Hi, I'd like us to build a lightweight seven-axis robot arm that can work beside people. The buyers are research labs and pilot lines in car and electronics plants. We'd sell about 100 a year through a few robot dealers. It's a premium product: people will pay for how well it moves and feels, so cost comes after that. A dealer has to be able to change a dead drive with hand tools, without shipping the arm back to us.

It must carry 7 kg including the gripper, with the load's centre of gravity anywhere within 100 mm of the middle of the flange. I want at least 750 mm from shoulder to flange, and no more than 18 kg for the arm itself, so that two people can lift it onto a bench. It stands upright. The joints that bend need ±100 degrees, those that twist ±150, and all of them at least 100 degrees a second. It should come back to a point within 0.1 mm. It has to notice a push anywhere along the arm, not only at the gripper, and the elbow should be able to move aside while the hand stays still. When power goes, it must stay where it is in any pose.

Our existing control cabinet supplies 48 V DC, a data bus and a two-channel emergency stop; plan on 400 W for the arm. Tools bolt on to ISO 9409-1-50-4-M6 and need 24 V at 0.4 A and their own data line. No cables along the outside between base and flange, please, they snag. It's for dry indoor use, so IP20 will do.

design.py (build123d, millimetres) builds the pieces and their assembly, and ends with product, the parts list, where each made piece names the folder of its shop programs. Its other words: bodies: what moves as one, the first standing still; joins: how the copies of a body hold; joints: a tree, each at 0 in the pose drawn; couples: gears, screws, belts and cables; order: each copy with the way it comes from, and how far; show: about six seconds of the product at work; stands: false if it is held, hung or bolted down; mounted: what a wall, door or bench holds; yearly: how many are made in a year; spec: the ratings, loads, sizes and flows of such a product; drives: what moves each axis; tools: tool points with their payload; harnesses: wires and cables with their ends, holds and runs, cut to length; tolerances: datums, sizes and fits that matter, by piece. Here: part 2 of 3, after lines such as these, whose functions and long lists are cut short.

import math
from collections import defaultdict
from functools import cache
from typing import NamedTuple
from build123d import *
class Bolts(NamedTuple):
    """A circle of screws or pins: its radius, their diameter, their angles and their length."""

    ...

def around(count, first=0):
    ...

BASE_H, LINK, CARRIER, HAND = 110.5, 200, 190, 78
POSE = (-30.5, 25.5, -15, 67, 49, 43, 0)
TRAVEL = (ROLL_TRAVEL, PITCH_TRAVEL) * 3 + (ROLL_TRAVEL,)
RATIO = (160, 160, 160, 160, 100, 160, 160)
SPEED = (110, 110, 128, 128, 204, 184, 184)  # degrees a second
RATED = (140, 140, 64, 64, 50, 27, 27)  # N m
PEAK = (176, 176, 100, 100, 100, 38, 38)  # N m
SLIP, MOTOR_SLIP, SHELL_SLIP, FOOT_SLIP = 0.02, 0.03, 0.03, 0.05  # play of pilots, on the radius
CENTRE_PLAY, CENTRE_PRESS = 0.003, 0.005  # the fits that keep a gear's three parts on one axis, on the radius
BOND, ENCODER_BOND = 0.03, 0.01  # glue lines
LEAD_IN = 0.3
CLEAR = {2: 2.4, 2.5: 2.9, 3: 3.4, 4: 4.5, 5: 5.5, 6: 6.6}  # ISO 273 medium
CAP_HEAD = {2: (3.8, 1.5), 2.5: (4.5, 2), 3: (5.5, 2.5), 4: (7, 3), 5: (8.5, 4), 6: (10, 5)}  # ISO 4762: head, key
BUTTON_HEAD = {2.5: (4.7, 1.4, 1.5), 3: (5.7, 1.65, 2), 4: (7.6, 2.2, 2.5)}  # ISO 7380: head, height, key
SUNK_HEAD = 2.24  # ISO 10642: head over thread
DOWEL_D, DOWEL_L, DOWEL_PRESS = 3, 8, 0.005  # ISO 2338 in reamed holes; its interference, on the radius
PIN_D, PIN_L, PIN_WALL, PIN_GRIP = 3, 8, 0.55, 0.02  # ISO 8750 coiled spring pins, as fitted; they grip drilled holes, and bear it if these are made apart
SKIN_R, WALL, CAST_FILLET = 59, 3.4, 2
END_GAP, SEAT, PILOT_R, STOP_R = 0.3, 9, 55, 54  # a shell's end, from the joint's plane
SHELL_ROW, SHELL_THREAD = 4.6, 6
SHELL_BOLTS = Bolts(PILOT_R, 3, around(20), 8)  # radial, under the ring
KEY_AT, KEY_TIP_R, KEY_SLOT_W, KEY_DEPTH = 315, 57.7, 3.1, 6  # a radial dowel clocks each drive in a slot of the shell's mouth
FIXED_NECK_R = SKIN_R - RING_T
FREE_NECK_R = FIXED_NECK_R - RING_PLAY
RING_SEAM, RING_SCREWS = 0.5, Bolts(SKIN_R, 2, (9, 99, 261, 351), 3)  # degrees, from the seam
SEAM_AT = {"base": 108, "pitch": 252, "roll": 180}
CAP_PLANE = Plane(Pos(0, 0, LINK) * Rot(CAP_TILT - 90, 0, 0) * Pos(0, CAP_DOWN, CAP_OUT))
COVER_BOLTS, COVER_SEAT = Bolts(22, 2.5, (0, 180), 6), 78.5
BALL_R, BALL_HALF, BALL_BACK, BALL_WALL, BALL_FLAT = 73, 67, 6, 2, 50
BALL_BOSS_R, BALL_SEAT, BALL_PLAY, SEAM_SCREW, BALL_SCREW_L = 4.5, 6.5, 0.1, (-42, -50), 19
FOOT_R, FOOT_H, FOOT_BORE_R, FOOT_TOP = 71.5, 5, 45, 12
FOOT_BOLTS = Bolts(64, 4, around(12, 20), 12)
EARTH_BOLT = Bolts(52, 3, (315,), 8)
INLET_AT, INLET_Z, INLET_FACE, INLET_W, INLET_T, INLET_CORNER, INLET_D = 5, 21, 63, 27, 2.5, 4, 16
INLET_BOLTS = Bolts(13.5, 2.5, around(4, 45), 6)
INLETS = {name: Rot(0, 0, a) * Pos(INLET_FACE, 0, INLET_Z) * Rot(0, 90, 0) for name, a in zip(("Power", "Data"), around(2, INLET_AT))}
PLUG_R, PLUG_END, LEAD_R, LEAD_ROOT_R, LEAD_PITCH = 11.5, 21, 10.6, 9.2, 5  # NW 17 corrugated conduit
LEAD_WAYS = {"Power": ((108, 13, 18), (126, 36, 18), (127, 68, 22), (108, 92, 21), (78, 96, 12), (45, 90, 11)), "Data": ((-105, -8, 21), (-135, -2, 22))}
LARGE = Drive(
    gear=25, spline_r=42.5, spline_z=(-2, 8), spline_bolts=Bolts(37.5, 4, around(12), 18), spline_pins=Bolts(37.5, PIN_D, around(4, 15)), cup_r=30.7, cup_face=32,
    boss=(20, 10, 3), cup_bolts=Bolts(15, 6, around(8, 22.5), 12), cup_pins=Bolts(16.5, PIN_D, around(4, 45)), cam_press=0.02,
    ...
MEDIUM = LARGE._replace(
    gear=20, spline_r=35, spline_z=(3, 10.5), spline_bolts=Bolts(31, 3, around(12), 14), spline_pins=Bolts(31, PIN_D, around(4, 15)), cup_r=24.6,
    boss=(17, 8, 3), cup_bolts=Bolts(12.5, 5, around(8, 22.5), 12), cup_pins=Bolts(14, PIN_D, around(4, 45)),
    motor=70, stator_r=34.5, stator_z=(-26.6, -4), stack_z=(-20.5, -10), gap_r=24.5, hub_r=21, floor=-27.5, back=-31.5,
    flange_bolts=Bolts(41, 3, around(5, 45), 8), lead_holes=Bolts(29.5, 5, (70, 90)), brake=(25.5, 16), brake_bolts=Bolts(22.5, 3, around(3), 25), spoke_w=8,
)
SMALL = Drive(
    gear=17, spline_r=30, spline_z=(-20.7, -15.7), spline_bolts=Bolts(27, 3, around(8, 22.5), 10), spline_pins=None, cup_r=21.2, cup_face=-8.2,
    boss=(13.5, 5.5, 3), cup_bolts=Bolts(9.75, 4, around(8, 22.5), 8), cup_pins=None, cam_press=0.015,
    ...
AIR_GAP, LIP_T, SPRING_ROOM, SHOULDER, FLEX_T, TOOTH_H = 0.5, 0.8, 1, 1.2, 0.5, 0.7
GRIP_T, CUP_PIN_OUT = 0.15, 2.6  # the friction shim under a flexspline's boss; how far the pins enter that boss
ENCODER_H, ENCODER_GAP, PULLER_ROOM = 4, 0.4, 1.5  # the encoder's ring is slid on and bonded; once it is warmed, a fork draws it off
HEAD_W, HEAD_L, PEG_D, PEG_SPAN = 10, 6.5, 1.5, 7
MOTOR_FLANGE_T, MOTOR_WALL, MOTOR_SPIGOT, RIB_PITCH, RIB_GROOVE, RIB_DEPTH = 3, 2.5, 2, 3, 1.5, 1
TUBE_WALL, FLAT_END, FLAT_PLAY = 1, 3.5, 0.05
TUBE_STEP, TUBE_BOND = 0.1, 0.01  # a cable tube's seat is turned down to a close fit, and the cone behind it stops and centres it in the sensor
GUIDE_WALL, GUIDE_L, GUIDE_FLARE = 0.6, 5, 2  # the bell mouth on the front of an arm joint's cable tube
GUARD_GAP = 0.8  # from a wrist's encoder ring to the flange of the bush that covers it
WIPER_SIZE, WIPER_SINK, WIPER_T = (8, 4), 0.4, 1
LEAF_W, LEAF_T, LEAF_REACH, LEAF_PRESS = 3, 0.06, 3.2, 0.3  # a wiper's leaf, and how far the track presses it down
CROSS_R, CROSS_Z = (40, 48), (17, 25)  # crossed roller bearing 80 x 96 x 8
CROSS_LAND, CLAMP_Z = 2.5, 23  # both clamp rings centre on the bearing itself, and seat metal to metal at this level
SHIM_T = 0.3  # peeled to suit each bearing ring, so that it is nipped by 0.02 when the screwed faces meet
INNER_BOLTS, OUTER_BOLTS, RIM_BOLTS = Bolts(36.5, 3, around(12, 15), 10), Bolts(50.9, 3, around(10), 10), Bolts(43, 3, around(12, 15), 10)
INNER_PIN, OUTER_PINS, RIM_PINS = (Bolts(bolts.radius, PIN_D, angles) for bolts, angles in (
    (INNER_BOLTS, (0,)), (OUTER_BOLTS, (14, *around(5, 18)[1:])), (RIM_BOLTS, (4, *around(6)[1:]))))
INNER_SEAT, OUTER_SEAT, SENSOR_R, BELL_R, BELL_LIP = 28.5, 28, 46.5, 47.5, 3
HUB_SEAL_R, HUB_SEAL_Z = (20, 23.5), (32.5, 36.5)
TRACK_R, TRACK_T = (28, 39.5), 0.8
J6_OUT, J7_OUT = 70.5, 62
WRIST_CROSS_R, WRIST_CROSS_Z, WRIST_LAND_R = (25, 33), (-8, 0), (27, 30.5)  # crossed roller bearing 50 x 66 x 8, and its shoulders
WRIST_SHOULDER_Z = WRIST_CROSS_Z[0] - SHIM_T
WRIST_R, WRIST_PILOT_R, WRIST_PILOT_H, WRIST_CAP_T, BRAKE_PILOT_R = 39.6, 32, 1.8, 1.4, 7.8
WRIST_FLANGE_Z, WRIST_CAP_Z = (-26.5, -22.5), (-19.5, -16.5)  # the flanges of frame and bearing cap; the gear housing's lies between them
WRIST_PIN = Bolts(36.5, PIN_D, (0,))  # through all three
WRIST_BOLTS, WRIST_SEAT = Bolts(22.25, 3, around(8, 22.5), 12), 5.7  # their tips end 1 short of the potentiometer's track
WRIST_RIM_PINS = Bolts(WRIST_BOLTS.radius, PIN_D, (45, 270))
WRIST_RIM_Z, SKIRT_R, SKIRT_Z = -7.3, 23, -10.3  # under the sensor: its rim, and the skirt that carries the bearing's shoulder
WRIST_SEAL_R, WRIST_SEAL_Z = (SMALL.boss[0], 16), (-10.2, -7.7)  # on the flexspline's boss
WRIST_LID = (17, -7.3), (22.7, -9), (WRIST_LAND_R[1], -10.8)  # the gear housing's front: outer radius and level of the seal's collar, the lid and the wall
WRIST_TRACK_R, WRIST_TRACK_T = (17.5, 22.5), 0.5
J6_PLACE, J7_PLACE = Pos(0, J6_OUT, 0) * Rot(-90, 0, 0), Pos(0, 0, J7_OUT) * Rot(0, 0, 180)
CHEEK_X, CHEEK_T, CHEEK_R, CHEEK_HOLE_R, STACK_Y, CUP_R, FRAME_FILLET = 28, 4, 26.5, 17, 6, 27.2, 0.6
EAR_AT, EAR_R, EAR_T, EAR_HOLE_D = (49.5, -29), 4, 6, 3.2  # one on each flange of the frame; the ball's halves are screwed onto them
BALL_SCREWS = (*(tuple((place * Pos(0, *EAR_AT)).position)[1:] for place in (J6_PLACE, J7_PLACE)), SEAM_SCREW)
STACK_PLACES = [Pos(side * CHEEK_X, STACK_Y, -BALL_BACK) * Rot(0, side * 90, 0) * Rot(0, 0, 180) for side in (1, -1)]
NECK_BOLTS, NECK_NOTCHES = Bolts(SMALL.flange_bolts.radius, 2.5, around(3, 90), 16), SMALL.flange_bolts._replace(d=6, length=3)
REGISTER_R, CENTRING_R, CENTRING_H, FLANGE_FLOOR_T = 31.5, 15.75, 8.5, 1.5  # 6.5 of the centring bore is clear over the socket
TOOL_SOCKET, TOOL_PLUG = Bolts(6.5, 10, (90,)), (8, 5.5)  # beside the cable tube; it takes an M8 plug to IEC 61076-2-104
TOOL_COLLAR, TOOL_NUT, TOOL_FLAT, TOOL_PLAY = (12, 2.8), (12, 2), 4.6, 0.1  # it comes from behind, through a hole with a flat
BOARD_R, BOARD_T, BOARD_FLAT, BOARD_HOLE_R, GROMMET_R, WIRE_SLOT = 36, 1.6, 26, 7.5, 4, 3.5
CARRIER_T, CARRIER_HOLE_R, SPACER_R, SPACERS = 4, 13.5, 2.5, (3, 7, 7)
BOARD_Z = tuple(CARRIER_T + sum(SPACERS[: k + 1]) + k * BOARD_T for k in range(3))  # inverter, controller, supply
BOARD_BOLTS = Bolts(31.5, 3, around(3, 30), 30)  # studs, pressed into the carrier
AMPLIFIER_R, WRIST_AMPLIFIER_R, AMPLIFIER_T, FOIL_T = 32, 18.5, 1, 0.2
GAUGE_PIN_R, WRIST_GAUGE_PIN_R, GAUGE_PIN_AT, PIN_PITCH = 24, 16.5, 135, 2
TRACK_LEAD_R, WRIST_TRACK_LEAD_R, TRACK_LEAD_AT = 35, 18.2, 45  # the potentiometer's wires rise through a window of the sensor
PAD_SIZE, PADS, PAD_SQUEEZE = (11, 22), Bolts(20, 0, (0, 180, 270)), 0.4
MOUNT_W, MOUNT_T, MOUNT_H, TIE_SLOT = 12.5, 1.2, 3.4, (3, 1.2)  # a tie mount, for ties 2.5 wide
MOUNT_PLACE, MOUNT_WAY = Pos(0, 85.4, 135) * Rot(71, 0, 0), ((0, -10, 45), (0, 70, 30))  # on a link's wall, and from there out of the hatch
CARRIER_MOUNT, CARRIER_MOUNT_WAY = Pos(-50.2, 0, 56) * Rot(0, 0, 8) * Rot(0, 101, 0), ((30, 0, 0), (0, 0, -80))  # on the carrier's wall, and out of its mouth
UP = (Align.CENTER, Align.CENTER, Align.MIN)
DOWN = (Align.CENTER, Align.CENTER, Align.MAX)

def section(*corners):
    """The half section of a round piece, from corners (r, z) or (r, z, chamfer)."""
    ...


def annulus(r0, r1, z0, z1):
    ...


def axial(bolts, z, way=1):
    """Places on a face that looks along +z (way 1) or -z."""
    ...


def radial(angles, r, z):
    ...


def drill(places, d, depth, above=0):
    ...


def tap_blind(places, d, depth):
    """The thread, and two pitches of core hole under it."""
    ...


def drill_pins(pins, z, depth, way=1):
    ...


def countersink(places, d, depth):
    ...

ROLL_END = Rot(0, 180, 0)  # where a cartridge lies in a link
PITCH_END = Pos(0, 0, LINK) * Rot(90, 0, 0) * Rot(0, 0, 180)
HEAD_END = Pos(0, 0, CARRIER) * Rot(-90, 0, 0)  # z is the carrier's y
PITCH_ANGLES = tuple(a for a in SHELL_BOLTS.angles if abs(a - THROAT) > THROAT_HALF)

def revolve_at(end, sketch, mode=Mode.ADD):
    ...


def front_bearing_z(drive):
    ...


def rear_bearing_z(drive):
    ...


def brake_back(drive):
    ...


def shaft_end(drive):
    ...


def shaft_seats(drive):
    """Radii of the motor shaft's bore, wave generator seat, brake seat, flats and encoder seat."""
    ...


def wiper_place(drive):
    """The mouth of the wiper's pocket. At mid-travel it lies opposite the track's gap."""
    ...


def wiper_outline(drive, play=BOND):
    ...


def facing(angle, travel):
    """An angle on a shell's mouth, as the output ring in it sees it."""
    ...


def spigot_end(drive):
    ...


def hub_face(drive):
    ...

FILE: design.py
def stator_seat(drive, mouth):
    """The bore that takes a stator, from its mouth to the floor."""
    r, head = drive.stator_r + BOND, drive.stator_r - 1
    return (r, mouth, LEAD_IN), (r, drive.stack_z[0]), (head, drive.stack_z[0]), (head, drive.floor)


def rib_grooves(drive):
    first = drive.back + 2
    return [first + k * RIB_PITCH for k in range(int((-SEAT - MOTOR_FLANGE_T - 2 - first) / RIB_PITCH))]


def make_motor_housing(drive):
    """A ribbed cup: stator inside, brake behind."""
    spigot, flange_r, can_r = drive.spline_r + MOTOR_SPIGOT - CENTRE_PLAY, drive.flange_bolts.radius + 3.5, drive.stator_r + MOTOR_WALL
    seat_r, seat = drive.bearing[1], rear_bearing_z(drive) - SPRING_ROOM
    with BuildPart() as housing:
        revolve(section(
            *stator_seat(drive, 3 - SEAT), (seat_r, drive.floor, LEAD_IN), (seat_r, seat), (seat_r - 2, seat), (seat_r - 2, seat - 1),
            (seat_r + 2 - SLIP, seat - 1, LEAD_IN), (seat_r + 2 - SLIP, drive.back), (can_r, drive.back, 0.5), (can_r, -SEAT - MOTOR_FLANGE_T),
            (flange_r, -SEAT - MOTOR_FLANGE_T), (flange_r, -SEAT), (spigot, -SEAT), (spigot, 3 - SEAT, LEAD_IN)))
        for z in rib_grooves(drive):
            revolve(annulus(can_r - RIB_DEPTH, can_r, z, z + RIB_GROOVE), mode=Mode.SUBTRACT)
        drill(axial(drive.flange_bolts, -SEAT), CLEAR[drive.flange_bolts.d], MOTOR_FLANGE_T)
        for holes in (drive.brake_bolts, drive.lead_holes):
            drill(axial(holes, drive.back, -1), holes.d, drive.floor - drive.back)
    return housing.part


def lightening_holes(drive):
    root = drive.bearing[0] + 1.5
    return Bolts((drive.hub_r + root) / 2, drive.hub_r - root - 4, around(6))


def ground_seats(drive):
    """Radius and ends of the motor shaft's two journals, and of the seats of wave generator and encoder ring."""
    journal, width, front, rear = drive.bearing[0] + 0.005, drive.bearing[2], front_bearing_z(drive), rear_bearing_z(drive)
    _, cam_r, _, _, tail_r = shaft_seats(drive)
    return (
        (journal, rear + LEAD_IN, rear + width), (journal, front, front + width - 0.5), (cam_r + drive.cam_press, front + width - 0.1, shaft_end(drive) - LEAD_IN),
        (tail_r - ENCODER_BOND, brake_back(drive) - ENCODER_H + LEAD_IN, brake_back(drive) - PULLER_ROOM))


def make_motor_shaft(drive):
    bore, cam_r, brake_r, flat, tail_r = shaft_seats(drive)
    journal, shoulder, hub = ground_seats(drive)[0][0], drive.bearing[0] + SHOULDER - 0.2, drive.hub_r - BOND
    front, rear, width = front_bearing_z(drive), rear_bearing_z(drive), drive.bearing[2]
    (hub_back, hub_front), step = drive.stack_z, brake_back(drive) - PULLER_ROOM
    tail = brake_back(drive) - ENCODER_H
    with BuildPart() as shaft:
        revolve(section(
            (bore, tail), (tail_r - ENCODER_BOND, tail, LEAD_IN), (tail_r - ENCODER_BOND, step), (brake_r, step), (brake_r, rear), (journal, rear + LEAD_IN),
            (journal, rear + width), (shoulder, rear + width), (shoulder, hub_back - 0.8), (hub + 1, hub_back - 0.8), (hub + 1, hub_back), (hub, hub_back),
            (hub, hub_front, 0.5), (shoulder, hub_front), (shoulder, front), (journal, front), (journal, front + width - 0.5),
            (cam_r + drive.cam_press, front + width - 0.1), (cam_r + drive.cam_press, shaft_end(drive), LEAD_IN), (bore, shaft_end(drive))))
        with Locations((0, 0, drive.back - FLAT_END)), PolarLocations(flat + 1, 2):
            Box(2, 2 * brake_r, drive.brake[1], align=DOWN, mode=Mode.SUBTRACT)
        if drive is not SMALL:
            drill(axial(lightening_holes(drive), hub_front), lightening_holes(drive).d, hub_front - hub_back + 1)
    return shaft.part


def tube_ends(drive):
    rear = brake_back(drive) - (ENCODER_H + GUARD_GAP if drive is SMALL else BOARD_Z[2] - 4)
    return rear, drive.sensor_z[1] + FOIL_T + AMPLIFIER_T


def make_cable_tube(drive):
    """Turns with the output, and keeps the wires off the fast shaft."""
    (rear, front), r, seat = tube_ends(drive), drive.tube_r, spigot_end(drive)
    seat_r = r - TUBE_STEP - TUBE_BOND
    with BuildPart() as tube:
        revolve(section((r - TUBE_WALL, rear, 0.5), (r, rear, LEAD_IN), (r, seat - 0.5), (seat_r, seat), (seat_r, front, LEAD_IN), (r - TUBE_WALL, front)))
    return tube.part


def make_wrist_gear_housing():
    """Seats the circular spline and shoulders the bearing; its lid and seal part the greased gear from the potentiometer."""
    nose, rear, front, seat, pilot = WRIST_CROSS_R[1] - CENTRE_PLAY, WRIST_FLANGE_Z[1], WRIST_CAP_Z[0], SMALL.spline_z[1], WRIST_PILOT_R - CENTRE_PLAY
    (collar_r, collar), (lid_r, lid), (wall_r, wall) = WRIST_LID
    seal_r, (roof, stop), room_r, foot = WRIST_SEAL_R[1], WRIST_SEAL_Z, SMALL.cup_r + 0.6, rear - WRIST_PILOT_H + 0.3
    with BuildPart() as housing:
        revolve(section(
            (SMALL.spline_r, foot, LEAD_IN), (pilot, foot, LEAD_IN), (pilot, rear), (WRIST_R, rear), (WRIST_R, front), (nose, front),
            (nose, WRIST_SHOULDER_Z, LEAD_IN), (wall_r, WRIST_SHOULDER_Z), (wall_r, wall), (lid_r, wall), (lid_r, lid), (collar_r, lid), (collar_r, collar),
            (seal_r - 0.7, collar), (seal_r - 0.7, stop), (seal_r, stop), (seal_r, roof, LEAD_IN),
            (room_r, roof), (room_r, roof - 2), (room_r + TOOTH_H, roof - 3), (room_r + TOOTH_H, seat), (SMALL.spline_r, seat)))
        extrude(wiper_outline(SMALL), WIPER_SINK, mode=Mode.SUBTRACT)
        drill(axial(SMALL.spline_bolts, seat, -1), SMALL.spline_bolts.d, wall - seat)
        for holes in (SMALL.flange_bolts, NECK_BOLTS):
            drill(axial(holes, front), CLEAR[holes.d], front - rear)
        drill_pins(WRIST_PIN, front, front - rear)
    return housing.part


def carrier_bolts(drive):
    """A brake's screw circle as the board carrier sees it."""
    return drive.brake_bolts._replace(angles=tuple(180 - a for a in drive.brake_bolts.angles))


@cache
def wrist_frame_body():
    """Two motor cups at a right angle, two webs in their corner, a cheek on each side for a board stack, and two ears for the ball."""
    with BuildPart() as body:
        for place in (J6_PLACE, J7_PLACE):
            revolve_at(place, section((0, SMALL.back), (CUP_R, SMALL.back), (CUP_R, WRIST_FLANGE_Z[0]), *((WRIST_R, z) for z in WRIST_FLANGE_Z), (0, WRIST_FLANGE_Z[1])))
        y_face, z_face = J6_OUT + WRIST_FLANGE_Z[0], J7_OUT + WRIST_FLANGE_Z[0]
        y_back, z_back, floor = J6_OUT + SMALL.back, J7_OUT + SMALL.back, SMALL.floor - SMALL.back
        with BuildSketch(Plane.YZ):
            Polygon((y_back - 5.5, z_back), (y_back + 1, z_back), (y_back + 1, CUP_R + 0.5), (y_back - 5.5, CUP_R + 0.5), align=None)
            Polygon((30, z_face), (y_face - 4, z_face), (y_face, z_face - 4), (y_face, 30), (y_face + 3, 30), (y_face + 3, z_face + 3), (30, z_face + 3), align=None)
        extrude(amount=14, both=True)
        corner = (y_back + floor, 11), (y_back + floor, z_back + floor), (11, z_back + floor)
        with BuildSketch(Plane.YZ):
            Polygon((y_back, 11), *corner, (11, z_back), (y_back, z_back), align=None)
        extrude(amount=CHEEK_X, both=True)
        with BuildSketch(Plane.YZ.offset(CHEEK_X - CHEEK_T), Plane.YZ.offset(-CHEEK_X)):
            Polygon((-8, 0), (10, -4), (y_face, -4), (y_face, 11), *corner, (11, z_face), (-8, z_face), align=None)
            with Locations((STACK_Y, -BALL_BACK)):
                Circle(CHEEK_R)
                Circle(CHEEK_HOLE_R, mode=Mode.SUBTRACT)
        extrude(amount=CHEEK_T)
        fillet(body.edges().filter_by(lambda edge: edge.length > 13 and edge.is_interior), FRAME_FILLET)
        (r, z), (under, face) = EAR_AT, WRIST_FLANGE_Z
        with BuildSketch(*[Plane(place * Plane.YZ.location) for place in (J6_PLACE, J7_PLACE)]):
            Polygon((WRIST_R - 0.5, under), (WRIST_R + 1.5, under), (r - 2, z - 3), (r + 1, z + 3.5), (WRIST_R - 0.5, face - 0.3), align=None)
            with Locations(EAR_AT):
                Circle(EAR_R)
        extrude(amount=EAR_T / 2, both=True)
    return body.part


def ear_holes():
    return [Pos(EAR_T / 2, y, z) * Rot(0, 90, 0) for y, z in BALL_SCREWS[:2]]


def make_wrist_frame():
    seat_r, seat, (under, face) = SMALL.bearing[1], SMALL.back + LIP_T, WRIST_FLANGE_Z
    boss_top, step = rear_bearing_z(SMALL) + SMALL.bearing[2], face - WRIST_PILOT_H
    pocket = section(
        (0, face), (WRIST_PILOT_R + LEAD_IN, face), (WRIST_PILOT_R, face - LEAD_IN), (WRIST_PILOT_R, step), *stator_seat(SMALL, step),
        (seat_r + 2, SMALL.floor), (seat_r + 2, boss_top), (seat_r, boss_top, LEAD_IN), (seat_r, seat), (BRAKE_PILOT_R, seat), (BRAKE_PILOT_R, SMALL.back), (0, SMALL.back))
    with BuildPart() as frame:
        add(wrist_frame_body())
        for place in (J6_PLACE, J7_PLACE):
            revolve_at(place, pocket, Mode.SUBTRACT)
            tap_blind([place * hole for hole in axial(SMALL.flange_bolts, face)], SMALL.flange_bolts.d, face - under + 1)
            drill([place * hole for hole in axial(WRIST_PIN, face)], PIN_D, face - under)
            for holes in (SMALL.brake_bolts, SMALL.lead_holes):
                drill([place * hole for hole in axial(holes, SMALL.floor)], holes.d, SMALL.floor - SMALL.back)
        drill([J7_PLACE * hole for hole in axial(NECK_BOLTS, face)], CLEAR[NECK_BOLTS.d], face - under)
        drill(ear_holes(), EAR_HOLE_D, EAR_T)
        for place in STACK_PLACES:
            drill([place * hole for hole in axial(carrier_bolts(MEDIUM), 0)], MEDIUM.brake_bolts.d, CHEEK_T)
    return frame.part


def carrier_outline():
    with BuildSketch() as sketch:
        Circle(BOARD_R)
        Circle(CARRIER_HOLE_R, mode=Mode.SUBTRACT)
        Rectangle(HEAD_W + 1, BOARD_R + 1, align=(Align.CENTER, Align.MIN), mode=Mode.SUBTRACT)
        fillet(sketch.vertices(), 1.5)
    return sketch.sketch


def make_board_carrier():
    """Carries the board stack and spreads the inverter's heat; its slot takes the encoder's head."""
    with BuildPart() as carrier:
        extrude(carrier_outline(), CARRIER_T)
        for drive in (LARGE, MEDIUM):
            countersink(axial(carrier_bolts(drive), CARRIER_T), drive.brake_bolts.d, CARRIER_T)
        drill(axial(BOARD_BOLTS, CARRIER_T), BOARD_BOLTS.d, CARRIER_T)
    return carrier.part


def stack_board(hole_r, slot=0):
    with BuildPart() as board:
        with BuildSketch():
            Circle(BOARD_R)
            split(bisect_by=Plane.XZ.offset(-BOARD_FLAT))
            Circle(hole_r, mode=Mode.SUBTRACT)
            if slot:
                Rectangle(slot, BOARD_R, align=(Align.CENTER, Align.MIN), mode=Mode.SUBTRACT)
        extrude(amount=BOARD_T)
        drill(axial(BOARD_BOLTS, BOARD_T), BOARD_BOLTS.d + 0.2, BOARD_T)
    return board.part


def make_inverter_board():
    return stack_board(BOARD_HOLE_R)


def make_controller_board():
    return stack_board(BOARD_HOLE_R)


def make_supply_board():
    """Slotted, so that it comes off the trunk; the trunk's grommet and plug pass the holes of the other two."""
    return stack_board(GROMMET_R, WIRE_SLOT)


def pin_row(angle, r, count):
    """Where solder pins rise from a window of the sensor into the amplifier."""
    return [Rot(0, 0, angle) * Pos(r, (k - (count - 1) / 2) * PIN_PITCH) for k in range(count)]


def track_lead(drive):
    return Rot(0, 0, TRACK_LEAD_AT) * Pos(WRIST_TRACK_LEAD_R if drive is SMALL else TRACK_LEAD_R, 0)


def gauge_pins(drive):
    return pin_row(GAUGE_PIN_AT, WRIST_GAUGE_PIN_R if drive is SMALL else GAUGE_PIN_R, 4)


def make_amplifier_board(drive):
    with BuildPart() as board:
        revolve(annulus(drive.tube_r + 0.5, WRIST_AMPLIFIER_R if drive is SMALL else AMPLIFIER_R, 0, AMPLIFIER_T))
        drill(gauge_pins(drive), 0.8, 0, above=AMPLIFIER_T)
        if drive is SMALL:
            drill([track_lead(drive)], 6, 0, above=AMPLIFIER_T)
    return board.part


def make_thermal_pad():
    with BuildPart() as pad:
        with BuildSketch():
            RectangleRounded(*PAD_SIZE, 2)
        extrude(amount=SPACERS[0] + PAD_SQUEEZE)
    return pad.part


def make_tie_mount():
    with BuildPart() as mount:
        with BuildSketch():
            RectangleRounded(MOUNT_W, MOUNT_W, 1.5)
        extrude(amount=MOUNT_T)
        Box(MOUNT_W / 3, MOUNT_W / 2, MOUNT_H, align=UP)
        with Locations((0, 0, MOUNT_T)):
            Box(MOUNT_W, *TIE_SLOT, align=UP, mode=Mode.SUBTRACT)
    return mount.part


def sleeve(r0, r1, z0, z1):
    with BuildPart() as part:
        revolve(annulus(r0, r1, z0, z1))
    return part.part


def make_motor_rotor(drive):
    return sleeve(drive.hub_r, drive.gap_r, *drive.stack_z)


def make_encoder_ring(drive):
    return sleeve(shaft_seats(drive)[4], drive.encoder_r, brake_back(drive) - ENCODER_H, brake_back(drive) - PULLER_ROOM)


def make_wave_spring(drive):
    return sleeve(drive.bearing[1] - 1.6, drive.bearing[1] - 0.2, 0, SPRING_ROOM + 0.3)


def make_spacer(length):
    return sleeve(BOARD_BOLTS.d / 2 + 0.1, SPACER_R, 0, length)


def make_shim(outer):
    return sleeve(*sorted((WRIST_CROSS_R[outer], WRIST_LAND_R[outer])), 0, SHIM_T)


def make_main_shim(outer):
    return sleeve(*sorted((CROSS_R[outer], CROSS_R[outer] + (-CROSS_LAND if outer else CROSS_LAND))), 0, SHIM_T)


def make_friction_shim(drive):
    """Its diamond grains bite into the flexspline's boss and the sensor's hub."""
    with BuildPart() as shim:
        revolve(annulus(drive.boss[1] + LEAD_IN, drive.boss[0] - 0.5, drive.cup_face, hub_face(drive)))
        for holes in filter(None, (drive.cup_bolts, drive.cup_pins)):
            drill(axial(holes, hub_face(drive)), CLEAR[holes.d], GRIP_T)
    return shim.part


def make_bearing_ring(bore_r, outer_r, width, outer, rollers=False):
    way = 1 if outer else -1
    seat = outer_r if outer else bore_r
    race = bore_r + (outer_r - bore_r) * (0.5 if rollers else 0.25) + way * 0.03
    vee = [(race, 0.75 * width), (race + (way if rollers else 0.35) * width / 4, width / 2), (race, 0.25 * width)]
    with BuildPart() as ring:
        revolve(section((race, 0), (seat, 0, LEAD_IN), (seat, width, LEAD_IN), (race, width), *vee))
    return ring.part


def make_circular_spline(drive):
    (rear, front), bore, rim = drive.spline_z, drive.cup_r + TOOTH_H + 0.1, drive.spline_r - CENTRE_PLAY
    with BuildPart() as spline:
        revolve(section((bore, rear), (rim, rear, LEAD_IN), (rim, front, 0.5), (bore, front)))
        drill(axial(drive.spline_bolts, front), CLEAR[drive.spline_bolts.d], front - rear)
        drill_pins(drive.spline_pins, front, front - rear)
    return spline.part


def make_flexspline(drive):
    (boss_r, bore, thick), mouth, teeth = drive.boss, drive.spline_z[0] + 0.5, drive.cup_r + TOOTH_H
    floor = drive.cup_face - thick
    with BuildPart() as cup:
        revolve(section(
            (bore, floor), (bore, drive.cup_face, LEAD_IN), (boss_r, drive.cup_face, LEAD_IN), (boss_r, floor + FLEX_T), (drive.cup_r, floor + FLEX_T, 0.4),
            (drive.cup_r, drive.spline_z[1]), (teeth, drive.spline_z[1]), (teeth, mouth), (drive.cup_r - FLEX_T, mouth), (drive.cup_r - FLEX_T, floor)))
        drill(axial(drive.cup_bolts, drive.cup_face), CLEAR[drive.cup_bolts.d], thick)
        drill_pins(drive.cup_pins, drive.cup_face, thick)
    return cup.part


def make_wave_generator(drive):
    """The cam with its thin bearing; its hub also holds the cable tube's seal."""
    bore, rim = shaft_seats(drive)[1], drive.cup_r - FLEX_T - 0.05
    rear, front, foot = drive.spline_z[0] + 0.5, drive.spline_z[1], drive.spline_z[0] - LIP_T
    step, seal_r, seal_top = shaft_end(drive) + 0.3, drive.tube_seal[0], shaft_end(drive) + drive.tube_seal[1]
    nose = [(bore + 2.5, front), (bore + 2.5, seal_top)] * (drive is not SMALL) + [(seal_r, seal_top, LEAD_IN), (seal_r, step), (bore, step)]
    with BuildPart() as cam:
        revolve(section((bore, foot, LEAD_IN), (bore + SHOULDER, foot), (bore + SHOULDER, rear), (rim, rear, LEAD_IN), (rim, front, LEAD_IN), *nose))
        for z in (rear, front - 1):
            revolve(annulus(0.78 * rim, 0.94 * rim, z, z + 1), mode=Mode.SUBTRACT)
    return cam.part


def make_motor_stator(drive):
    (rear, front), (stack_rear, stack_front) = drive.stator_z, drive.stack_z
    bore, head = drive.gap_r + AIR_GAP, drive.stator_r - 1.5
    with BuildPart() as stator:
        revolve(section(
            (bore + 0.5, rear, 0.5), (head, rear, 0.5), (head, stack_rear), (drive.stator_r, stack_rear, LEAD_IN), (drive.stator_r, stack_front), (head, stack_front),
            (head, front, 1), (bore + 0.5, front, 1), (bore + 0.5, stack_front), (bore, stack_front), (bore, stack_rear), (bore + 0.5, stack_rear)))
    return stator.part


def brake_disc_z(drive):
    return drive.back - 6, drive.back - 4.5


def head_place(drive):
    return Pos(0, drive.encoder_r + ENCODER_GAP + HEAD_L / 2, brake_back(drive))


def head_pegs(drive):
    return [head_place(drive) * Pos(side * PEG_SPAN / 2, 0) for side in (1, -1)]


def make_brake(drive):
    (r, length), (low, high) = drive.brake, brake_disc_z(drive)
    bore, slot_r = drive.bearing[0] + 1, drive.brake_bolts.radius - drive.brake_bolts.d
    with BuildPart() as brake:
        revolve(section((bore, drive.back), (r, drive.back, LEAD_IN), (r, brake_back(drive), LEAD_IN), (bore, brake_back(drive))))
        revolve(annulus(0, slot_r, low - 0.1, high + 0.1), mode=Mode.SUBTRACT)
        drill(axial(drive.brake_bolts, drive.back), CLEAR[drive.brake_bolts.d], length)
        drill(head_pegs(drive), PEG_D, 0, above=PEG_D + 0.5)
        if drive is SMALL:
            pilot, top = BRAKE_PILOT_R - MOTOR_SLIP, drive.back + LIP_T - 0.1
            revolve(section((bore, drive.back), (pilot, drive.back), (pilot, top, LEAD_IN), (bore, top)))
            drill(axial(drive.brake_bolts, brake_back(drive), -1), 4.2, drive.floor - drive.back)
        else:
            drill([Pos(0, 0, drive.back)], 2 * (drive.bearing[1] + 2), 3.5)
    return brake.part


def make_brake_disc(drive):
    (low, high), (_, _, seat_r, flat, _) = brake_disc_z(drive), shaft_seats(drive)
    with BuildPart() as disc:
        with BuildSketch(Plane.XY.offset(low)):
            Circle(drive.brake_bolts.radius - drive.brake_bolts.d - 0.5)
        extrude(amount=high - low)
        with BuildSketch(Plane.XY.offset(low)):
            Circle(seat_r + SLIP)
            Rectangle(2 * (flat + FLAT_PLAY), 4 * seat_r, mode=Mode.INTERSECT)
        extrude(amount=high - low, mode=Mode.SUBTRACT)
    return disc.part


def make_encoder_head(drive):
    with BuildPart() as head:
        with Locations(head_place(drive)):
            Box(HEAD_W, HEAD_L, ENCODER_H, align=DOWN)
        with Locations(*head_pegs(drive)):
            Cylinder(PEG_D / 2 - SLIP, PEG_D, align=UP)
    return head.part


def track_z(drive):
    top = WRIST_RIM_Z if drive is SMALL else drive.sensor_z[0] - 1 + TRACK_T
    return top - (WRIST_TRACK_T if drive is SMALL else TRACK_T), top


def make_potentiometer_track(drive):
    return sleeve(*(WRIST_TRACK_R if drive is SMALL else TRACK_R), *track_z(drive))


def make_potentiometer_wiper(drive):
    """A bridge contact from the resistive track to the collector track; it needs no wire."""
    height = track_z(drive)[0] - wiper_place(drive).position.Z
    with BuildPart() as wiper:
        extrude(wiper_outline(drive, 0), WIPER_T)
        with BuildSketch(Plane(wiper_place(drive) * Plane.YZ.location)):
            with BuildLine():
                Line((LEAF_REACH, WIPER_T - WIPER_SINK - LEAF_T / 2), (0, height + LEAF_PRESS))
            trace(line_width=LEAF_T)
        extrude(amount=LEAF_W / 2, both=True)
    return wiper.part


def make_gauge_foil(drive):
    """A full bridge of eight shear gauges, two on each spoke, on one carrier; its thicker middle holds the amplifier off the spokes."""
    with BuildPart() as foil:
        with BuildSketch(Plane.XY.offset(drive.sensor_z[1])):
            Circle(drive.window_r[0] - 0.5)
            for angle in (0, 90):
                Rectangle(2 * drive.window_r[1] - 3, 3 if drive is SMALL else 6, rotation=angle)
            with PolarLocations(drive.window_r[0], 1, GAUGE_PIN_AT):
                Rectangle(8, 4 * PIN_PITCH)
            Circle(drive.tube_r + 1, mode=Mode.SUBTRACT)
            if drive is SMALL:
                with Locations(*axial(drive.cup_bolts, 0)):
                    Circle(drive.cup_bolts.d / 2 + 0.3, mode=Mode.SUBTRACT)
        extrude(amount=FOIL_T)
        revolve(annulus(drive.window_r[0] - 1, drive.window_r[1], drive.sensor_z[1] + FOIL_T / 2, drive.sensor_z[1] + FOIL_T), mode=Mode.SUBTRACT)
        with Locations(*[pin * Pos(0, 0, drive.sensor_z[1]) for pin in gauge_pins(drive)]):
            Cylinder(0.35, FOIL_T + AMPLIFIER_T + 0.5, align=UP)
    return foil.part


def make_seal(shaft_r, bore_r, width):
    case_r = bore_r - width / 5
    with BuildPart() as seal:
        revolve(section(
            (bore_r + 0.03, 0, LEAD_IN), (bore_r + 0.03, width), (shaft_r + 0.6, width), (shaft_r - 0.1, 1), (shaft_r + 0.4, 0.4),
            (min(shaft_r + 1.1, case_r - 0.1), width - 1), (case_r, width - 1), (case_r, 0)))
    return seal.part


def make_board_grommet(drive):
    bore, top, rim = drive.bundle_r, BOARD_T, GROMMET_R + 1
    with BuildPart() as grommet:
        revolve(section((bore, -1), (rim, -1, 0.5), (rim, 0), (GROMMET_R, 0), (GROMMET_R, top), (rim, top), (rim, top + 1, 0.5), (bore, top + 1, 0.5)))
    return grommet.part


def make_tube_grommet(drive):
    bore, plug = drive.bundle_r, drive.tube_r - TUBE_WALL + 0.1
    with BuildPart() as grommet:
        revolve(section((bore, -3, 0.5), (plug, -3, 0.5), (plug, 0), (drive.tube_r, 0), (drive.tube_r, 1, 0.5), (bore, 1, 0.5)))
    return grommet.part


def make_tube_guide():
    """A bell mouth in which the trunk slides and turns freely."""
    seat = LARGE.tube_r - TUBE_WALL
    bore, rim = seat - GUIDE_WALL, seat + GUIDE_FLARE
    with BuildPart() as guide:
        revolve(section((bore, -GUIDE_L, 0.2), (seat + SLIP, -GUIDE_L, 0.2), (seat + SLIP, 0), (rim, 0), (rim, GUIDE_FLARE, LEAD_IN), (bore, GUIDE_FLARE)))
        fillet(guide.faces().sort_by(Axis.Z)[-1].inner_wires()[0].edges(), GUIDE_FLARE)
    return guide.part


def make_tube_bush():
    """Lines the rear mouth of a wrist's cable tube, where the wires turn aside; its flange keeps the loose loops off the shaft's end and the encoder's ring."""
    seat = SMALL.tube_r - TUBE_WALL
    with BuildPart() as bush:
        revolve(section((seat - 0.3, -0.8, 0.5), (SMALL.encoder_r, -0.8, 0.5), (SMALL.encoder_r, 0), (seat + SLIP, 0), (seat + SLIP, 4, 0.1), (seat - 0.3, 4)))
    return bush.part


def make_tool_socket():
    """Its collar, from which the wires leave, stays behind the flange's floor; z = 0 is under its nut. The plug screws into it."""
    r, (plug_d, depth), (collar_d, collar_h), top = TOOL_SOCKET.d / 2, TOOL_PLUG, TOOL_COLLAR, TOOL_NUT[1]
    with BuildPart() as socket:
        revolve(section((0, -FLANGE_FLOOR_T), (r, -FLANGE_FLOOR_T), (r, top, LEAD_IN), (0, top)))
        split(bisect_by=Plane.YZ.offset(TOOL_FLAT), keep=Keep.BOTTOM)
        revolve(annulus(0, collar_d / 2, -FLANGE_FLOOR_T - collar_h, -FLANGE_FLOOR_T))
        revolve(annulus(plug_d / 2 - 1.2, plug_d / 2, top - depth, top), mode=Mode.SUBTRACT)
        drill(axial(Bolts(1.7, 1, around(4)), top), 1.1, 4)
    return socket.part


def make_tool_socket_nut():
    with BuildPart() as nut:
        with BuildSketch():
            RegularPolygon(TOOL_NUT[0] / 2, 6, major_radius=False)
            Circle(TOOL_SOCKET.d / 2, mode=Mode.SUBTRACT)
        extrude(amount=TOOL_NUT[1])
    return nut.part


def make_socket(d, below, above, contacts):
    """A round panel socket whose hexagon lies on z = 0."""
    with BuildPart() as socket:
        revolve(section((0, -below), (d / 2, -below, LEAD_IN), (d / 2, above, LEAD_IN), (0, above)))
        with BuildSketch():
            RegularPolygon(d / 2 + 1.5, 6, major_radius=False)
        extrude(amount=2)
        drill(axial(Bolts(d / 4, 1, around(contacts)), above), 1.1, 3)
    return socket.part

def make_lead_plug():
    mouth = INLET_T + 2
    with BuildPart() as plug:
        revolve(section((INLET_D / 2, mouth), (PLUG_R, mouth, 0.8), (PLUG_R, PLUG_END, 0.8), (0, PLUG_END), (0, mouth + 8), (INLET_D / 2, mouth + 8)))
        drill(axial(Bolts(PLUG_R + 0.4, 2, around(18)), PLUG_END), 2, PLUG_END - mouth)
    return plug.part


def make_lead(name):
    start, points = INLETS[name] * Pos(0, 0, PLUG_END), LEAD_WAYS[name]
    way = Edge.make_spline([start.position, *points], [Axis(start).direction, (Vector(points[-1]) - points[-2]).normalized()])
    rib = ((0, LEAD_ROOT_R), (0.25, LEAD_R), (0.75, LEAD_R))
    rings = []
    for k in range(int(way.length / LEAD_PITCH)):
        for share, r in rib:
            u = (k + share) * LEAD_PITCH / way.length
            rings.append(Wire.make_circle(r, Plane(way @ u, x_dir=(way % u).cross(Vector(0, 0, 1)), z_dir=way % u)))
    with BuildPart() as lead:
        add(Solid.make_loft(rings, ruled=True), clean=False)
    return lead.part


def make_dowel():
    r = DOWEL_D / 2 + DOWEL_PRESS
    with BuildPart() as pin:
        revolve(section((0, 0), (r, 0, LEAD_IN), (r, DOWEL_L, LEAD_IN), (0, DOWEL_L)))
    return pin.part


def make_spring_pin():
    r = PIN_D / 2 + PIN_GRIP
    with BuildPart() as pin:
        revolve(section((r - PIN_WALL, 0), (r, 0, LEAD_IN), (r, PIN_L, LEAD_IN), (r - PIN_WALL, PIN_L)))
    return pin.part


def make_stud(d, length):
    with BuildPart() as stud:
        revolve(section((0, 0), (d / 2, 0), (d / 2, length, 0.12 * d), (0, length)))
    return stud.part


def make_nut(d):
    flats, height = CAP_HEAD[d][0], 0.8 * d
    with BuildPart() as nut:
        with BuildSketch():
            RegularPolygon(flats / 2, 6, major_radius=False)
        extrude(amount=height)
        revolve(section((d / 2, 0), (flats / 2 + 0.5, 0, 0.45), (flats / 2 + 0.5, height, 0.45), (d / 2, height)), mode=Mode.INTERSECT)
    return nut.part


def screw(d, length, head, key, key_depth):
    top = head[-1][1]
    with BuildPart() as part:
        revolve(section((0, -length), (d / 2, -length, 0.12 * d), *head, (0, top)))
        with BuildSketch(Plane.XY.offset(top)):
            RegularPolygon(key / 2, 6, major_radius=False)
        extrude(amount=-key_depth, mode=Mode.SUBTRACT)
    return part.part


def make_cap_screw(d, length):
    head, key = CAP_HEAD[d]
    return screw(d, length, [(d / 2, 0), (head / 2, 0), (head / 2, d, 0.1 * d)], key, 0.55 * d)


def make_button_screw(d, length):
    head, height, key = BUTTON_HEAD[d]
    return screw(d, length, [(d / 2, 0), (head / 2, 0), (head / 2, 0.15 * height), (0.45 * head, 0.4 * height), (0.22 * head, height)], key, 0.6 * height)


def make_sunk_screw(d, length):
    r = SUNK_HEAD * d / 2
    return screw(d, length, [(d / 2, d / 2 - r), (r, 0)], BUTTON_HEAD[d][2], 0.44 * d)


def make_pan_screw(d, length):
    r, height = (2, 1.6) if d == 2 else (2.75, 2.4)
    with BuildPart() as part:
        revolve(section((0, -length), (d / 2, -length, 0.12 * d), (d / 2, 0), (r, 0), (r, height / 2), (0.6 * r, height), (0, height)))
        with Locations(Pos(0, 0, height), Pos(0, 0, height) * Rot(0, 0, 90)):
            Box(r, r / 4, 0.55 * height, align=DOWN, mode=Mode.SUBTRACT)
    return part.part


# ================================================================ where everything goes
PLACES, BODIES, JOINS, JOINTS, COUPLES, DRIVES, HARNESSES = defaultdict(list), defaultdict(list), [], [], [], [], []
LIMBS = ("base", "shoulder", "lower upper arm", "upper arm", "forearm", "wrist carrier", "ball", "flange")
SIZES = (LARGE, LARGE, MEDIUM, MEDIUM, MEDIUM, SMALL, SMALL)

FRAMES = [Pos()]  # one for each limb, at the joint that moves it
for k, (rise, angle) in enumerate(zip((BASE_H, LINK, LINK, LINK, LINK, CARRIER, J7_OUT), POSE)):
    FRAMES.append(FRAMES[-1] * Pos(0, 0, rise) * (Rot(0, angle, 0) if k % 2 else Rot(0, 0, angle)))
LINK_PLACES = (FRAMES[1], FRAMES[2] * Pos(0, 0, LINK) * Rot(180, 0, 0), FRAMES[3] * Rot(0, 0, 180), FRAMES[4] * Pos(0, 0, LINK) * Rot(0, 180, 0))
BALL = FRAMES[6]
HOUSINGS = (Pos(0, 0, BASE_H), *(link * end for link, end in zip(LINK_PLACES, (PITCH_END, ROLL_END) * 2)), BALL * J6_PLACE, BALL * J7_PLACE)
SENSE = (1, -1, 1, 1, 1, -1, 1)  # how an output turns about its cartridge's z as the joint angle grows
OUTPUTS = tuple(housing * Rot(0, 0, sense * angle) for housing, sense, angle in zip(HOUSINGS, SENSE, POSE))
STACKS = (*(housing * Pos(0, 0, brake_back(drive)) * Rot(0, 180, 0) for housing, drive in zip(HOUSINGS[:5], SIZES)), *(BALL * place for place in STACK_PLACES))
# The limbs that carry each housing and each output; J6 lies in the ball and drives backward into the carrier.
SIDES = tuple((LIMBS[k + 1], LIMBS[k]) if k == 5 else (LIMBS[k], LIMBS[k + 1]) for k in range(7))
SHELLS = (*LINK_PLACES, FRAMES[5])  # those that J1 to J5 turn
MOUNTS = tuple(shell * place for shell, place in zip(SHELLS, (MOUNT_PLACE,) * 4 + (CARRIER_MOUNT,)))
TOOL_OUTLET = OUTPUTS[6] * axial(TOOL_SOCKET, HAND - J7_OUT - CENTRING_H)[0]
SUPPLY_BOARDS = ("Supply board",) * 4 + ("Forearm supply board", "Wrist supply board", "Tool supply board")  # they differ in their fuses and outlets
COPY = [{} for _ in SIZES]  # each joint's copies, by their part


def point(frame, *local):
    return [round(v, 4) for v in (frame * Pos(*local)).position]


def direction(frame, *local):
    return [round(v, 6) for v in ((frame * Pos(*local)).position - frame.position).normalized()]


def fit(piece, place, body, to=None, by=None):
    """Adds a copy, perhaps joined to another, and gives its name."""
    PLACES[piece].append(place)
    copy = f"{piece}-{len(PLACES[piece])}"
    BODIES[body].append(copy)
    if to:
        JOINS.append([copy, to, by])
    return copy


def put(copies, frame=None, travel=0):
    """A step of assembly: the copies come along the frame's z, from so far in front (or behind, if negative)."""
    step = {"put": [copies] if isinstance(copies, str) else list(copies)}
    return step | {"from": direction(frame, 0, 0, travel), "travel": abs(travel)} if travel else step


def aside(name, steps, frame, travel):
    return [{"group": name, "steps": steps}, put("@" + name, frame, travel)]


def screws(kind, bolts, frame, z, body, way=1):
    copies = [fit(f"{kind} screw M{bolts.d:g}x{bolts.length:g}, thread lock", frame * place, body) for place in axial(bolts, z, way)]
    return put(copies, frame, way * (bolts.length + 40))


def radial_screws(piece, angles, frame, r, z, body):
    return [put(fit(piece, frame * place, body), frame * place, 12) for place in radial(angles, r, z)]


def spring_pins(pins, frame, z, body, into, way=1, out=PIN_L / 2):
    """Pressed into a face that looks along +z (way 1) or -z, until they stand so far out of it."""
    return put([fit("Spring pin", frame * place, body, into, "press") for place in axial(pins, z + way * (out - PIN_L), way)], frame, 25 * way)


def key_dowel(angle, frame, z, body, into):
    (place,) = radial([angle], KEY_TIP_R - DOWEL_L, z)
    return put(fit("Dowel", frame * place, body, into, "press"), frame * place, 12)


def rotor_set(k):
    """Shaft with magnets, both bearings, bearing plate, wave generator and seal."""
    drive, at, fixed, rotor, own = SIZES[k], HOUSINGS[k], SIDES[k][0], f"J{k + 1} rotor", COPY[k]
    series = "6701" if drive is SMALL else "6803"
    shaft = own["shaft"] = fit(f"Motor shaft {drive.motor}", at, rotor)
    own["rotor"] = fit(f"Motor rotor {drive.motor}", at, rotor, shaft, "glue")
    plate = fit(f"Bearing plate {drive.gear}", at, fixed)
    front, rear = (
        [fit(f"Bearing {series} inner ring", at * Pos(0, 0, z), rotor, shaft, "press"), fit(f"Bearing {series} outer ring", at * Pos(0, 0, z), fixed)]
        for z in (front_bearing_z(drive), rear_bearing_z(drive)))
    JOINS.extend([front[1], plate, by] for by in ("press", "glue"))
    own["cam"] = fit(f"Wave generator {gear_name(k)}", at, rotor, shaft, "press")
    seal = fit(named("Tube seal", k), at * Pos(0, 0, shaft_end(drive) + drive.tube_seal[1]) * Rot(180, 0, 0), rotor, own["cam"], "press")
    seated = aside(f"J{k + 1} bearing plate", [put(plate), put(front, at, -15)], at, 25)  # pressed in by its outer ring, and onto the shaft by its inner ring
    return [put(shaft), put(own["rotor"], at, 40), *seated, put(rear, at, -35), put(own["cam"], at, 20), put(seal, at, 10)]


def named(piece, k):
    return f"Wrist {piece.lower()}" if SIZES[k] is SMALL else piece


def gear_name(k):
    return f"{SIZES[k].gear} ratio {RATIO[k]}"


def stator_steps(k, housing):
    drive, at, fixed = SIZES[k], HOUSINGS[k], SIDES[k][0]
    COPY[k]["stator"] = fit(f"Motor stator {drive.motor}", at, fixed, housing, "glue")
    spring = fit(f"Wave spring {2 * drive.bearing[1]:g}", at * Pos(0, 0, rear_bearing_z(drive) - SPRING_ROOM), fixed)
    return [put(COPY[k]["stator"], at, 35), put(spring, at, 45)]


def brake_copies(k):
    drive, at = SIZES[k], HOUSINGS[k]
    COPY[k]["brake"] = fit(f"Brake {drive.motor}", at, SIDES[k][0])
    return [COPY[k]["brake"], fit(f"Brake disc {drive.motor}", at, f"J{k + 1} rotor")]


def encoder_steps(k):
    drive, at, own = SIZES[k], HOUSINGS[k], COPY[k]
    kind, place = ("Wrist encoder", at) if drive is SMALL else ("Encoder", at * Pos(0, 0, brake_back(drive) - brake_back(LARGE)))
    own["head"] = fit(f"{kind} head", place, SIDES[k][0], own["brake"], "glue")
    return [put(fit(f"{kind} ring", place, f"J{k + 1} rotor", own["shaft"], "glue"), at, -60), put(own["head"], at, -60)]


def sensor_set(k):
    """The steps that gauge the sensor, and those that add flexspline and cable tube to it."""
    drive, at, moving, own = SIZES[k], OUTPUTS[k], SIDES[k][1], COPY[k]
    sensor = own["sensor"] = fit(f"Torque sensor {drive.gear}", at, moving)
    foil = fit(named("Strain gauge bridge", k), at, moving, sensor, "glue")
    own["amplifier"] = fit(named("Amplifier board", k), at * Pos(0, 0, drive.sensor_z[1] + FOIL_T), moving, foil, "glue")
    own["cup"] = fit(f"Flexspline {gear_name(k)}", at, moving)
    own["tube"] = fit(f"Cable tube {drive.motor}", at, moving, sensor, "glue")
    own["bush"] = fit("Wrist tube grommet" if drive is SMALL else "Tube guide", at * Pos(0, 0, tube_ends(drive)[1]), moving, own["tube"], "press")
    if drive is SMALL:
        pins = spring_pins(WRIST_RIM_PINS, at, drive.sensor_z[1], moving, sensor)
    else:
        pins = spring_pins(drive.cup_pins, at, drive.cup_face, moving, sensor, -1, CUP_PIN_OUT)
    return [put(sensor), pins, put(foil, at, 10), put(own["amplifier"], at, 10)], [
        put(fit(f"Friction shim {drive.gear}", at, moving), at, -50), put(own["cup"], at, -50),
        screws("Cap", drive.cup_bolts, at, drive.cup_face - drive.boss[2], moving, -1), put(own["tube"], at, -60), put(own["bush"], at, 10)]


def carrier_steps(k, bolts):
    """The board carrier with its studs."""
    at, fixed = STACKS[k], SIDES[k][0]
    carrier = COPY[k]["carrier"] = fit("Board carrier", at, fixed)
    studs = [fit("Board stud", at * place, fixed, carrier, "press") for place in axial(BOARD_BOLTS, 0)]
    return [*aside(f"J{k + 1} board carrier", [put(carrier), put(studs, at, -35)], at, 20), screws("Sunk", bolts, at, CARRIER_T, fixed)]


def stack_steps(k):
    """Thermal pads; then spacers, inverter, controller and supply board go onto the studs."""
    at, fixed, own = STACKS[k], SIDES[k][0], COPY[k]
    steps = [put([fit("Thermal pad", at * place, fixed, own["carrier"], "glue") for place in axial(PADS, CARRIER_T)], at, 20)]
    for name, z, gap in zip(("Inverter", "Controller", "Supply"), BOARD_Z, SPACERS):
        own[name] = fit(SUPPLY_BOARDS[k] if name == "Supply" else f"{name} board", at * Pos(0, 0, z), fixed)
        steps += [put([fit(f"Spacer {gap}", at * place, fixed) for place in axial(BOARD_BOLTS, z - gap)], at, 30), put(own[name], at, 30)]
    nuts = [fit("Board nut, thread lock", at * place, fixed) for place in axial(BOARD_BOLTS, BOARD_Z[2] + BOARD_T)]
    own["grommet"] = fit(named("Board grommet", k), at * Pos(0, 0, BOARD_Z[2]), fixed, own["Supply"], "snap")
    return [*steps, put(nuts, at, 15), put(own["grommet"], at, 15)]


def arm_cartridge(k):
    """One of J1 to J5, complete."""
    drive, at, out, (fixed, moving), own, joint = SIZES[k], HOUSINGS[k], OUTPUTS[k], SIDES[k], COPY[k], f"J{k + 1}"
    housing, motor = fit(f"Gear housing {drive.gear}", at, fixed), fit(f"Motor housing {drive.motor}", at, fixed)
    ring, bell, lid = fit("Pitch output ring" if k % 2 else "Roll output ring", out, moving), fit("Outer clamp ring", out, moving), fit("Inner clamp ring", at, fixed)
    bearing = [fit("Crossed roller bearing inner ring", at * Pos(0, 0, CROSS_Z[0]), fixed), fit("Crossed roller bearing outer ring", out * Pos(0, 0, CROSS_Z[0]), moving)]
    gauged, cup = sensor_set(k)
    own["track"] = fit("Potentiometer track", out, moving, bell, "glue")
    return [
        put(housing), key_dowel(KEY_AT, at, -SHELL_ROW, fixed, housing), spring_pins(INNER_PIN, at, CLAMP_Z, fixed, housing),
        spring_pins(drive.spline_pins, at, drive.spline_z[1], fixed, housing, -1),
        put(ring, at, 30), key_dowel(facing(KEY_AT, TRAVEL[k]), out, SHELL_ROW, moving, ring), spring_pins(OUTER_PINS, out, CLAMP_Z, moving, ring), put(bearing, at, 15),
        put([fit("Main inner shim", at * Pos(0, 0, CROSS_Z[1]), fixed), fit("Main outer shim", out * Pos(0, 0, CROSS_Z[1]), moving)], at, 15),
        put(lid, at, 15), screws("Cap", INNER_BOLTS, at, INNER_SEAT, fixed),
        put(fit("Output seal", at * Pos(0, 0, HUB_SEAL_Z[0]), fixed, lid, "press"), at, 15),
        put(fit("Potentiometer wiper", at, fixed, lid, "glue"), at, 15),
        *aside(f"{joint} clamp ring", [put(bell), spring_pins(RIM_PINS, out, drive.sensor_z[0], moving, bell), put(own["track"], at, 10)], at, 20),
        screws("Cap", OUTER_BOLTS, out, OUTER_SEAT, moving),
        *aside(f"{joint} sensor", gauged, at, 20), screws("Cap", RIM_BOLTS, out, drive.sensor_z[1], moving), *cup,
        put(fit(f"Circular spline {gear_name(k)}", at, fixed), at, -100),
        *aside(f"{joint} rotor set", rotor_set(k), at, -100), screws("Cap", drive.spline_bolts, at, drive.spline_z[0] - drive.plate_t, fixed, -1),
        *aside(f"{joint} motor", [put(motor), *stator_steps(k, motor)], at, -80), screws("Cap", drive.flange_bolts, at, -SEAT - MOTOR_FLANGE_T, fixed, -1),
        put(brake_copies(k), at, -45), *carrier_steps(k, carrier_bolts(drive)), *encoder_steps(k), *stack_steps(k)]


def wrist_drive(k, frame):
    """J6 or J7, built into the wrist frame from the front."""
    at, out, (fixed, moving), own, joint = HOUSINGS[k], OUTPUTS[k], SIDES[k], COPY[k], f"J{k + 1}"
    housing, shoulder, seat = fit("Wrist gear housing", at, fixed), Pos(0, 0, WRIST_SHOULDER_Z), Pos(0, 0, WRIST_CROSS_Z[0])
    gauged, cup = sensor_set(k)
    own["track"] = fit("Wrist potentiometer track", out, moving, own["sensor"], "glue")
    gauged.insert(2, put(own["track"], at, -10))
    gear = [
        put(housing), put(fit("Wrist output seal", at * Pos(0, 0, WRIST_SEAL_Z[0]), fixed, housing, "press"), at, -20),
        put(fit("Wrist potentiometer wiper", at, fixed, housing, "glue"), at, 10), *aside(f"{joint} sensor", gauged, at, 15), *cup,
        put(fit(f"Circular spline {gear_name(k)}", at, fixed), at, -50),
        *aside(f"{joint} rotor set", rotor_set(k), at, -50), screws("Button", SMALL.spline_bolts, at, SMALL.spline_z[0] - SMALL.plate_t, fixed, -1)]
    return [
        spring_pins(WRIST_PIN, at, WRIST_CAP_Z[0], fixed, frame, out=2), *aside(f"{joint} gear", gear, at, 50),
        put([fit("Inner shim", out * shoulder, moving), fit("Outer shim", at * shoulder, fixed)], at, 15),
        put([fit("Wrist bearing inner ring", out * seat, moving), fit("Wrist bearing outer ring", at * seat, fixed)], at, 15),
        put(fit("Wrist bearing cap" if k == 5 else "Flange bearing cap", at, fixed), at, 25), screws("Cap", SMALL.flange_bolts, at, WRIST_CAP_Z[1], fixed), *encoder_steps(k),
        put(fit("Tube bush", out * Pos(0, 0, tube_ends(SMALL)[0]), moving, own["tube"], "press"), at, -10)]


def wrist():
    frame, flange = fit("Wrist frame", BALL, "ball"), fit("Tool flange", OUTPUTS[6], "flange")
    steps = [put(frame)]
    for k in (5, 6):
        seat = SMALL.floor - SMALL.brake_bolts.length
        steps += [*stator_steps(k, frame), put(brake_copies(k), HOUSINGS[k], -70), screws("Cap", SMALL.brake_bolts, HOUSINGS[k], seat, "ball", -1)]
    steps += [*wrist_drive(5, frame), *wrist_drive(6, frame)]
    steps += [put(fit("Flange neck", HOUSINGS[6], "ball"), BALL, 25), screws("Cap", NECK_BOLTS, HOUSINGS[6], WRIST_FLANGE_Z[0], "ball", -1)]
    for k in (5, 6):
        steps += carrier_steps(k, carrier_bolts(MEDIUM)._replace(length=SHELL_BOLTS.length)) + stack_steps(k)
    socket, nut = (fit(piece, TOOL_OUTLET, "flange") for piece in ("Tool socket", "Tool socket nut"))
    steps += [*aside("flange", [put(flange), put(socket, BALL, -15), put(nut, BALL, 15)], BALL, 15), screws("Cap", WRIST_BOLTS, OUTPUTS[6], WRIST_SEAT, "flange")]
    return steps + ball_cover()


def ball_cover():
    across = BALL * Rot(0, 90, 0)
    fixings = [fit("Wrist cover screw", BALL * Pos(BALL_SEAT, y, z) * Rot(0, 90, 0), "ball") for y, z in BALL_SCREWS]
    return [put(fit("Ball cover upper half", BALL, "ball"), across, -80), put(fit("Ball cover lower half", BALL, "ball"), across, 80), put(fixings, across, 60)]


def shell_screws(k, output):
    """The row of radial screws on a cartridge's housing, or on its output ring."""
    angles = [facing(a, TRAVEL[k]) if output else a for a in (PITCH_ANGLES if k % 2 else SHELL_BOLTS.angles)]
    frame, r, z = (OUTPUTS[k], FREE_NECK_R, SHELL_ROW) if output else (HOUSINGS[k], FIXED_NECK_R, -SHELL_ROW)
    return radial_screws("Sunk screw M3x8, thread lock", angles, frame, r, z, SIDES[k][output])


def ring_steps(k):
    at = HOUSINGS[k] * Rot(0, 0, SEAM_AT["pitch" if k % 2 else "roll" if k else "base"])
    ring = fit("Joint ring" if k else "Base joint ring", at, SIDES[k][0])
    return [{"put": [ring], "in_place": "opened"}, *radial_screws("Ring screw, thread lock", RING_SCREWS.angles, at, SKIN_R, -SHELL_ROW, SIDES[k][0])]


def robot():
    steps = [
        put(fit("Foot ring", Pos(), "base")), screws("Cap", EARTH_BOLT, Pos(), FOOT_TOP, "base"),
        put(fit("Base", Pos(), "base"), Pos(), 20), screws("Sunk", FOOT_BOLTS, Pos(), 0, "base", -1)]
    for name, inlet in INLETS.items():
        steps += [put(fit("Connector plate", inlet, "base"), inlet, 15), screws("Button", INLET_BOLTS, inlet, INLET_T, "base")]
        steps.append(put(fit(f"{name} socket", inlet * Pos(0, 0, INLET_T), "base"), inlet, 20))
    shells = [fit("Link with roll drive" if k % 2 else "Link with pitch drive", place, LIMBS[k + 1]) for k, place in enumerate(LINK_PLACES)]
    shells.append(fit("Wrist carrier", FRAMES[5], "wrist carrier"))
    for k, shell in enumerate(shells):
        way = [point(Rot(*SHELLS[k].orientation), *move) for move in (MOUNT_WAY if k < 4 else CARRIER_MOUNT_WAY)]
        mount = COPY[k]["mount"] = fit("Tie mount", MOUNTS[k], LIMBS[k + 1], shell, "glue")
        steps += [*aside(f"J{k + 1} cartridge", arm_cartridge(k), HOUSINGS[k], 95), *shell_screws(k, False)]
        steps += [*aside(f"{LIMBS[k + 1]} shell", [put(shell), put(mount) | {"path": way}], HOUSINGS[k], 120), *shell_screws(k, True)]
    head = FRAMES[5] * HEAD_END
    steps += [*aside("wrist", wrist(), head, -130), screws("Button", WRIST_BOLTS, OUTPUTS[5], WRIST_SEAT, "wrist carrier")]
    steps += [put(fit("Carrier cover", FRAMES[5], "wrist carrier"), head, 20), screws("Button", COVER_BOLTS, head, COVER_SEAT, "wrist carrier")]
    for k, seat in enumerate(place * CAP_PLANE.location for place in LINK_PLACES):
        steps.append(put(fit("Cap", seat, LIMBS[k + 1], shells[k], "snap"), seat, 50))
    for k in range(5):
        steps += ring_steps(k)
    return steps + [put([fit(f"{name} plug", inlet, "base"), fit(f"{name} lead", Pos(), "base")], inlet, 8) for name, inlet in INLETS.items()]


ORDER = robot()
for k, own in enumerate(COPY):
    name, frame = f"J{k + 1}", FRAMES[k + 1]
    line = {"type": "hinge", "at": point(HOUSINGS[k], 0, 0, 0), "axis": direction(frame, 0, k % 2, 1 - k % 2)}
    JOINTS.append({"name": name, "on": LIMBS[k], "moves": LIMBS[k + 1], "range": [-TRAVEL[k] - POSE[k], TRAVEL[k] - POSE[k]], **line})
    JOINTS.append({"name": f"{name} rotor", "on": SIDES[k][0], "moves": f"{name} rotor", **line})
    COUPLES.append({"follows": f"{name} rotor", "drive": name, "ratio": RATIO[k] if k == 5 else -RATIO[k], "between": [own["cam"], own["cup"]], "unit": True})
    DRIVES.append({"joint": name, "by": [own["stator"], own["rotor"]], "rated": RATED[k], "peak": PEAK[k], "speed": SPEED[k], "brake": True})


# ================================================================ wiring
BUS = (("BUS_A", "white"), ("BUS_B", "blue"), ("BUS_0", "grey"), ("STOP_1", "yellow"), ("STOP_2", "orange"), ("STOP_0", "brown"))  # the first two are a twisted pair
SENSOR = (("+3V3", "red"), ("AGND>GND", "black"), ("TORQUE", "green"), ("ANGLE", "violet"))
ENCODER = (("+3V3", "red"), ("GND", "black"), ("ENC_A", "white"), ("ENC_B", "grey"), ("ENC_Z", "brown"))
HALLS = (("+3V3", "red"), ("GND", "black"), ("HALL_U", "white"), ("HALL_V", "grey"), ("HALL_W", "brown"), ("WINDING", "green"))
TRACK = (("+3V3", "red"), ("WIPER", "violet"), ("GND", "black"))
TOOL = (("+24V", "brown"), ("TOOL_A", "white"), ("GND", "blue"), ("TOOL_B", "black"))  # pins 1 to 4 of the M8 socket, to IEC 61076-2-104
PHASES, BRAKE, RAIL = (("U", "red"), ("V", "yellow"), ("W", "blue")), (("BRAKE_HIGH", "red"), ("BRAKE_LOW", "black")), (("GND", "black"), ("+48V", "red"))
ONWARD = (("GND", "black"), ("ONWARD>+48V", "red"))  # behind the wrist's fuse
PHASE_WIRE = {LARGE: (18, 7.5), MEDIUM: (20, 5), SMALL: (22, 3.5)}  # AWG, amps
RAIL_WIRE = ((16, 12), (16, 12), (16, 10), (16, 9), (16, 8), (20, 6.5), (20, 3.5))  # into each joint
BRAKE_WIRE, TOOL_WIRE = (28, 0.07), (26, 0.5)  # a brake takes 0.2 A for 0.1 s to release, and a third of that to hold
TOOL_LEAD_Z = -FLANGE_FLOOR_T - TOOL_COLLAR[1] / 2  # from the socket's nut
TOOL_LOOP = ((8, -1), (12, 8), (0, 15.2), (-11, 10), (-13, 2), (-8.5, -1))  # slack under the flange, so that it can be lifted off
# The trunk's wires cross every joint loose and side by side. In J1 to J5 they are held at the supply board, and next on the wall of the shell that turns;
# the tube only guides them, and a loop round the axis shares the travel with the stretch in the tube.
ROLL_LOOP = ((0, 0, 60), (-14, 14, 78), (2, 40, 84), (33, 27, 74), (42, -4, 64), (26, -30, 60), (-4, -38, 58), (-33, -26, 58))
LINK_RISE = ((-41, 8, 68), (-26, 44, 90), (-4, 70, 116))
# The loops of J2 and J4 lie under the caps; before they are tied, they let J3 and J5 be plugged in front of their link's mouth.
PITCH_LOOP = ((0, 56, 200), (14, 72, 208), (12, 76, 232), (-18, 74, 234), (-34, 78, 202), (-18, 82, 170), (-1, 84, 152))
# Those of J6 and J7 run on along their axes, and turn back in the free half of the ball.
J6_LOOP = ((0, 10, 0), (5, 0, -2), (5, -20, -2), (5, -45, -6), (5, -53, -24), (7, -34, -39), (11, -8, -38), (18, 6, -24), (21, 0, -9))
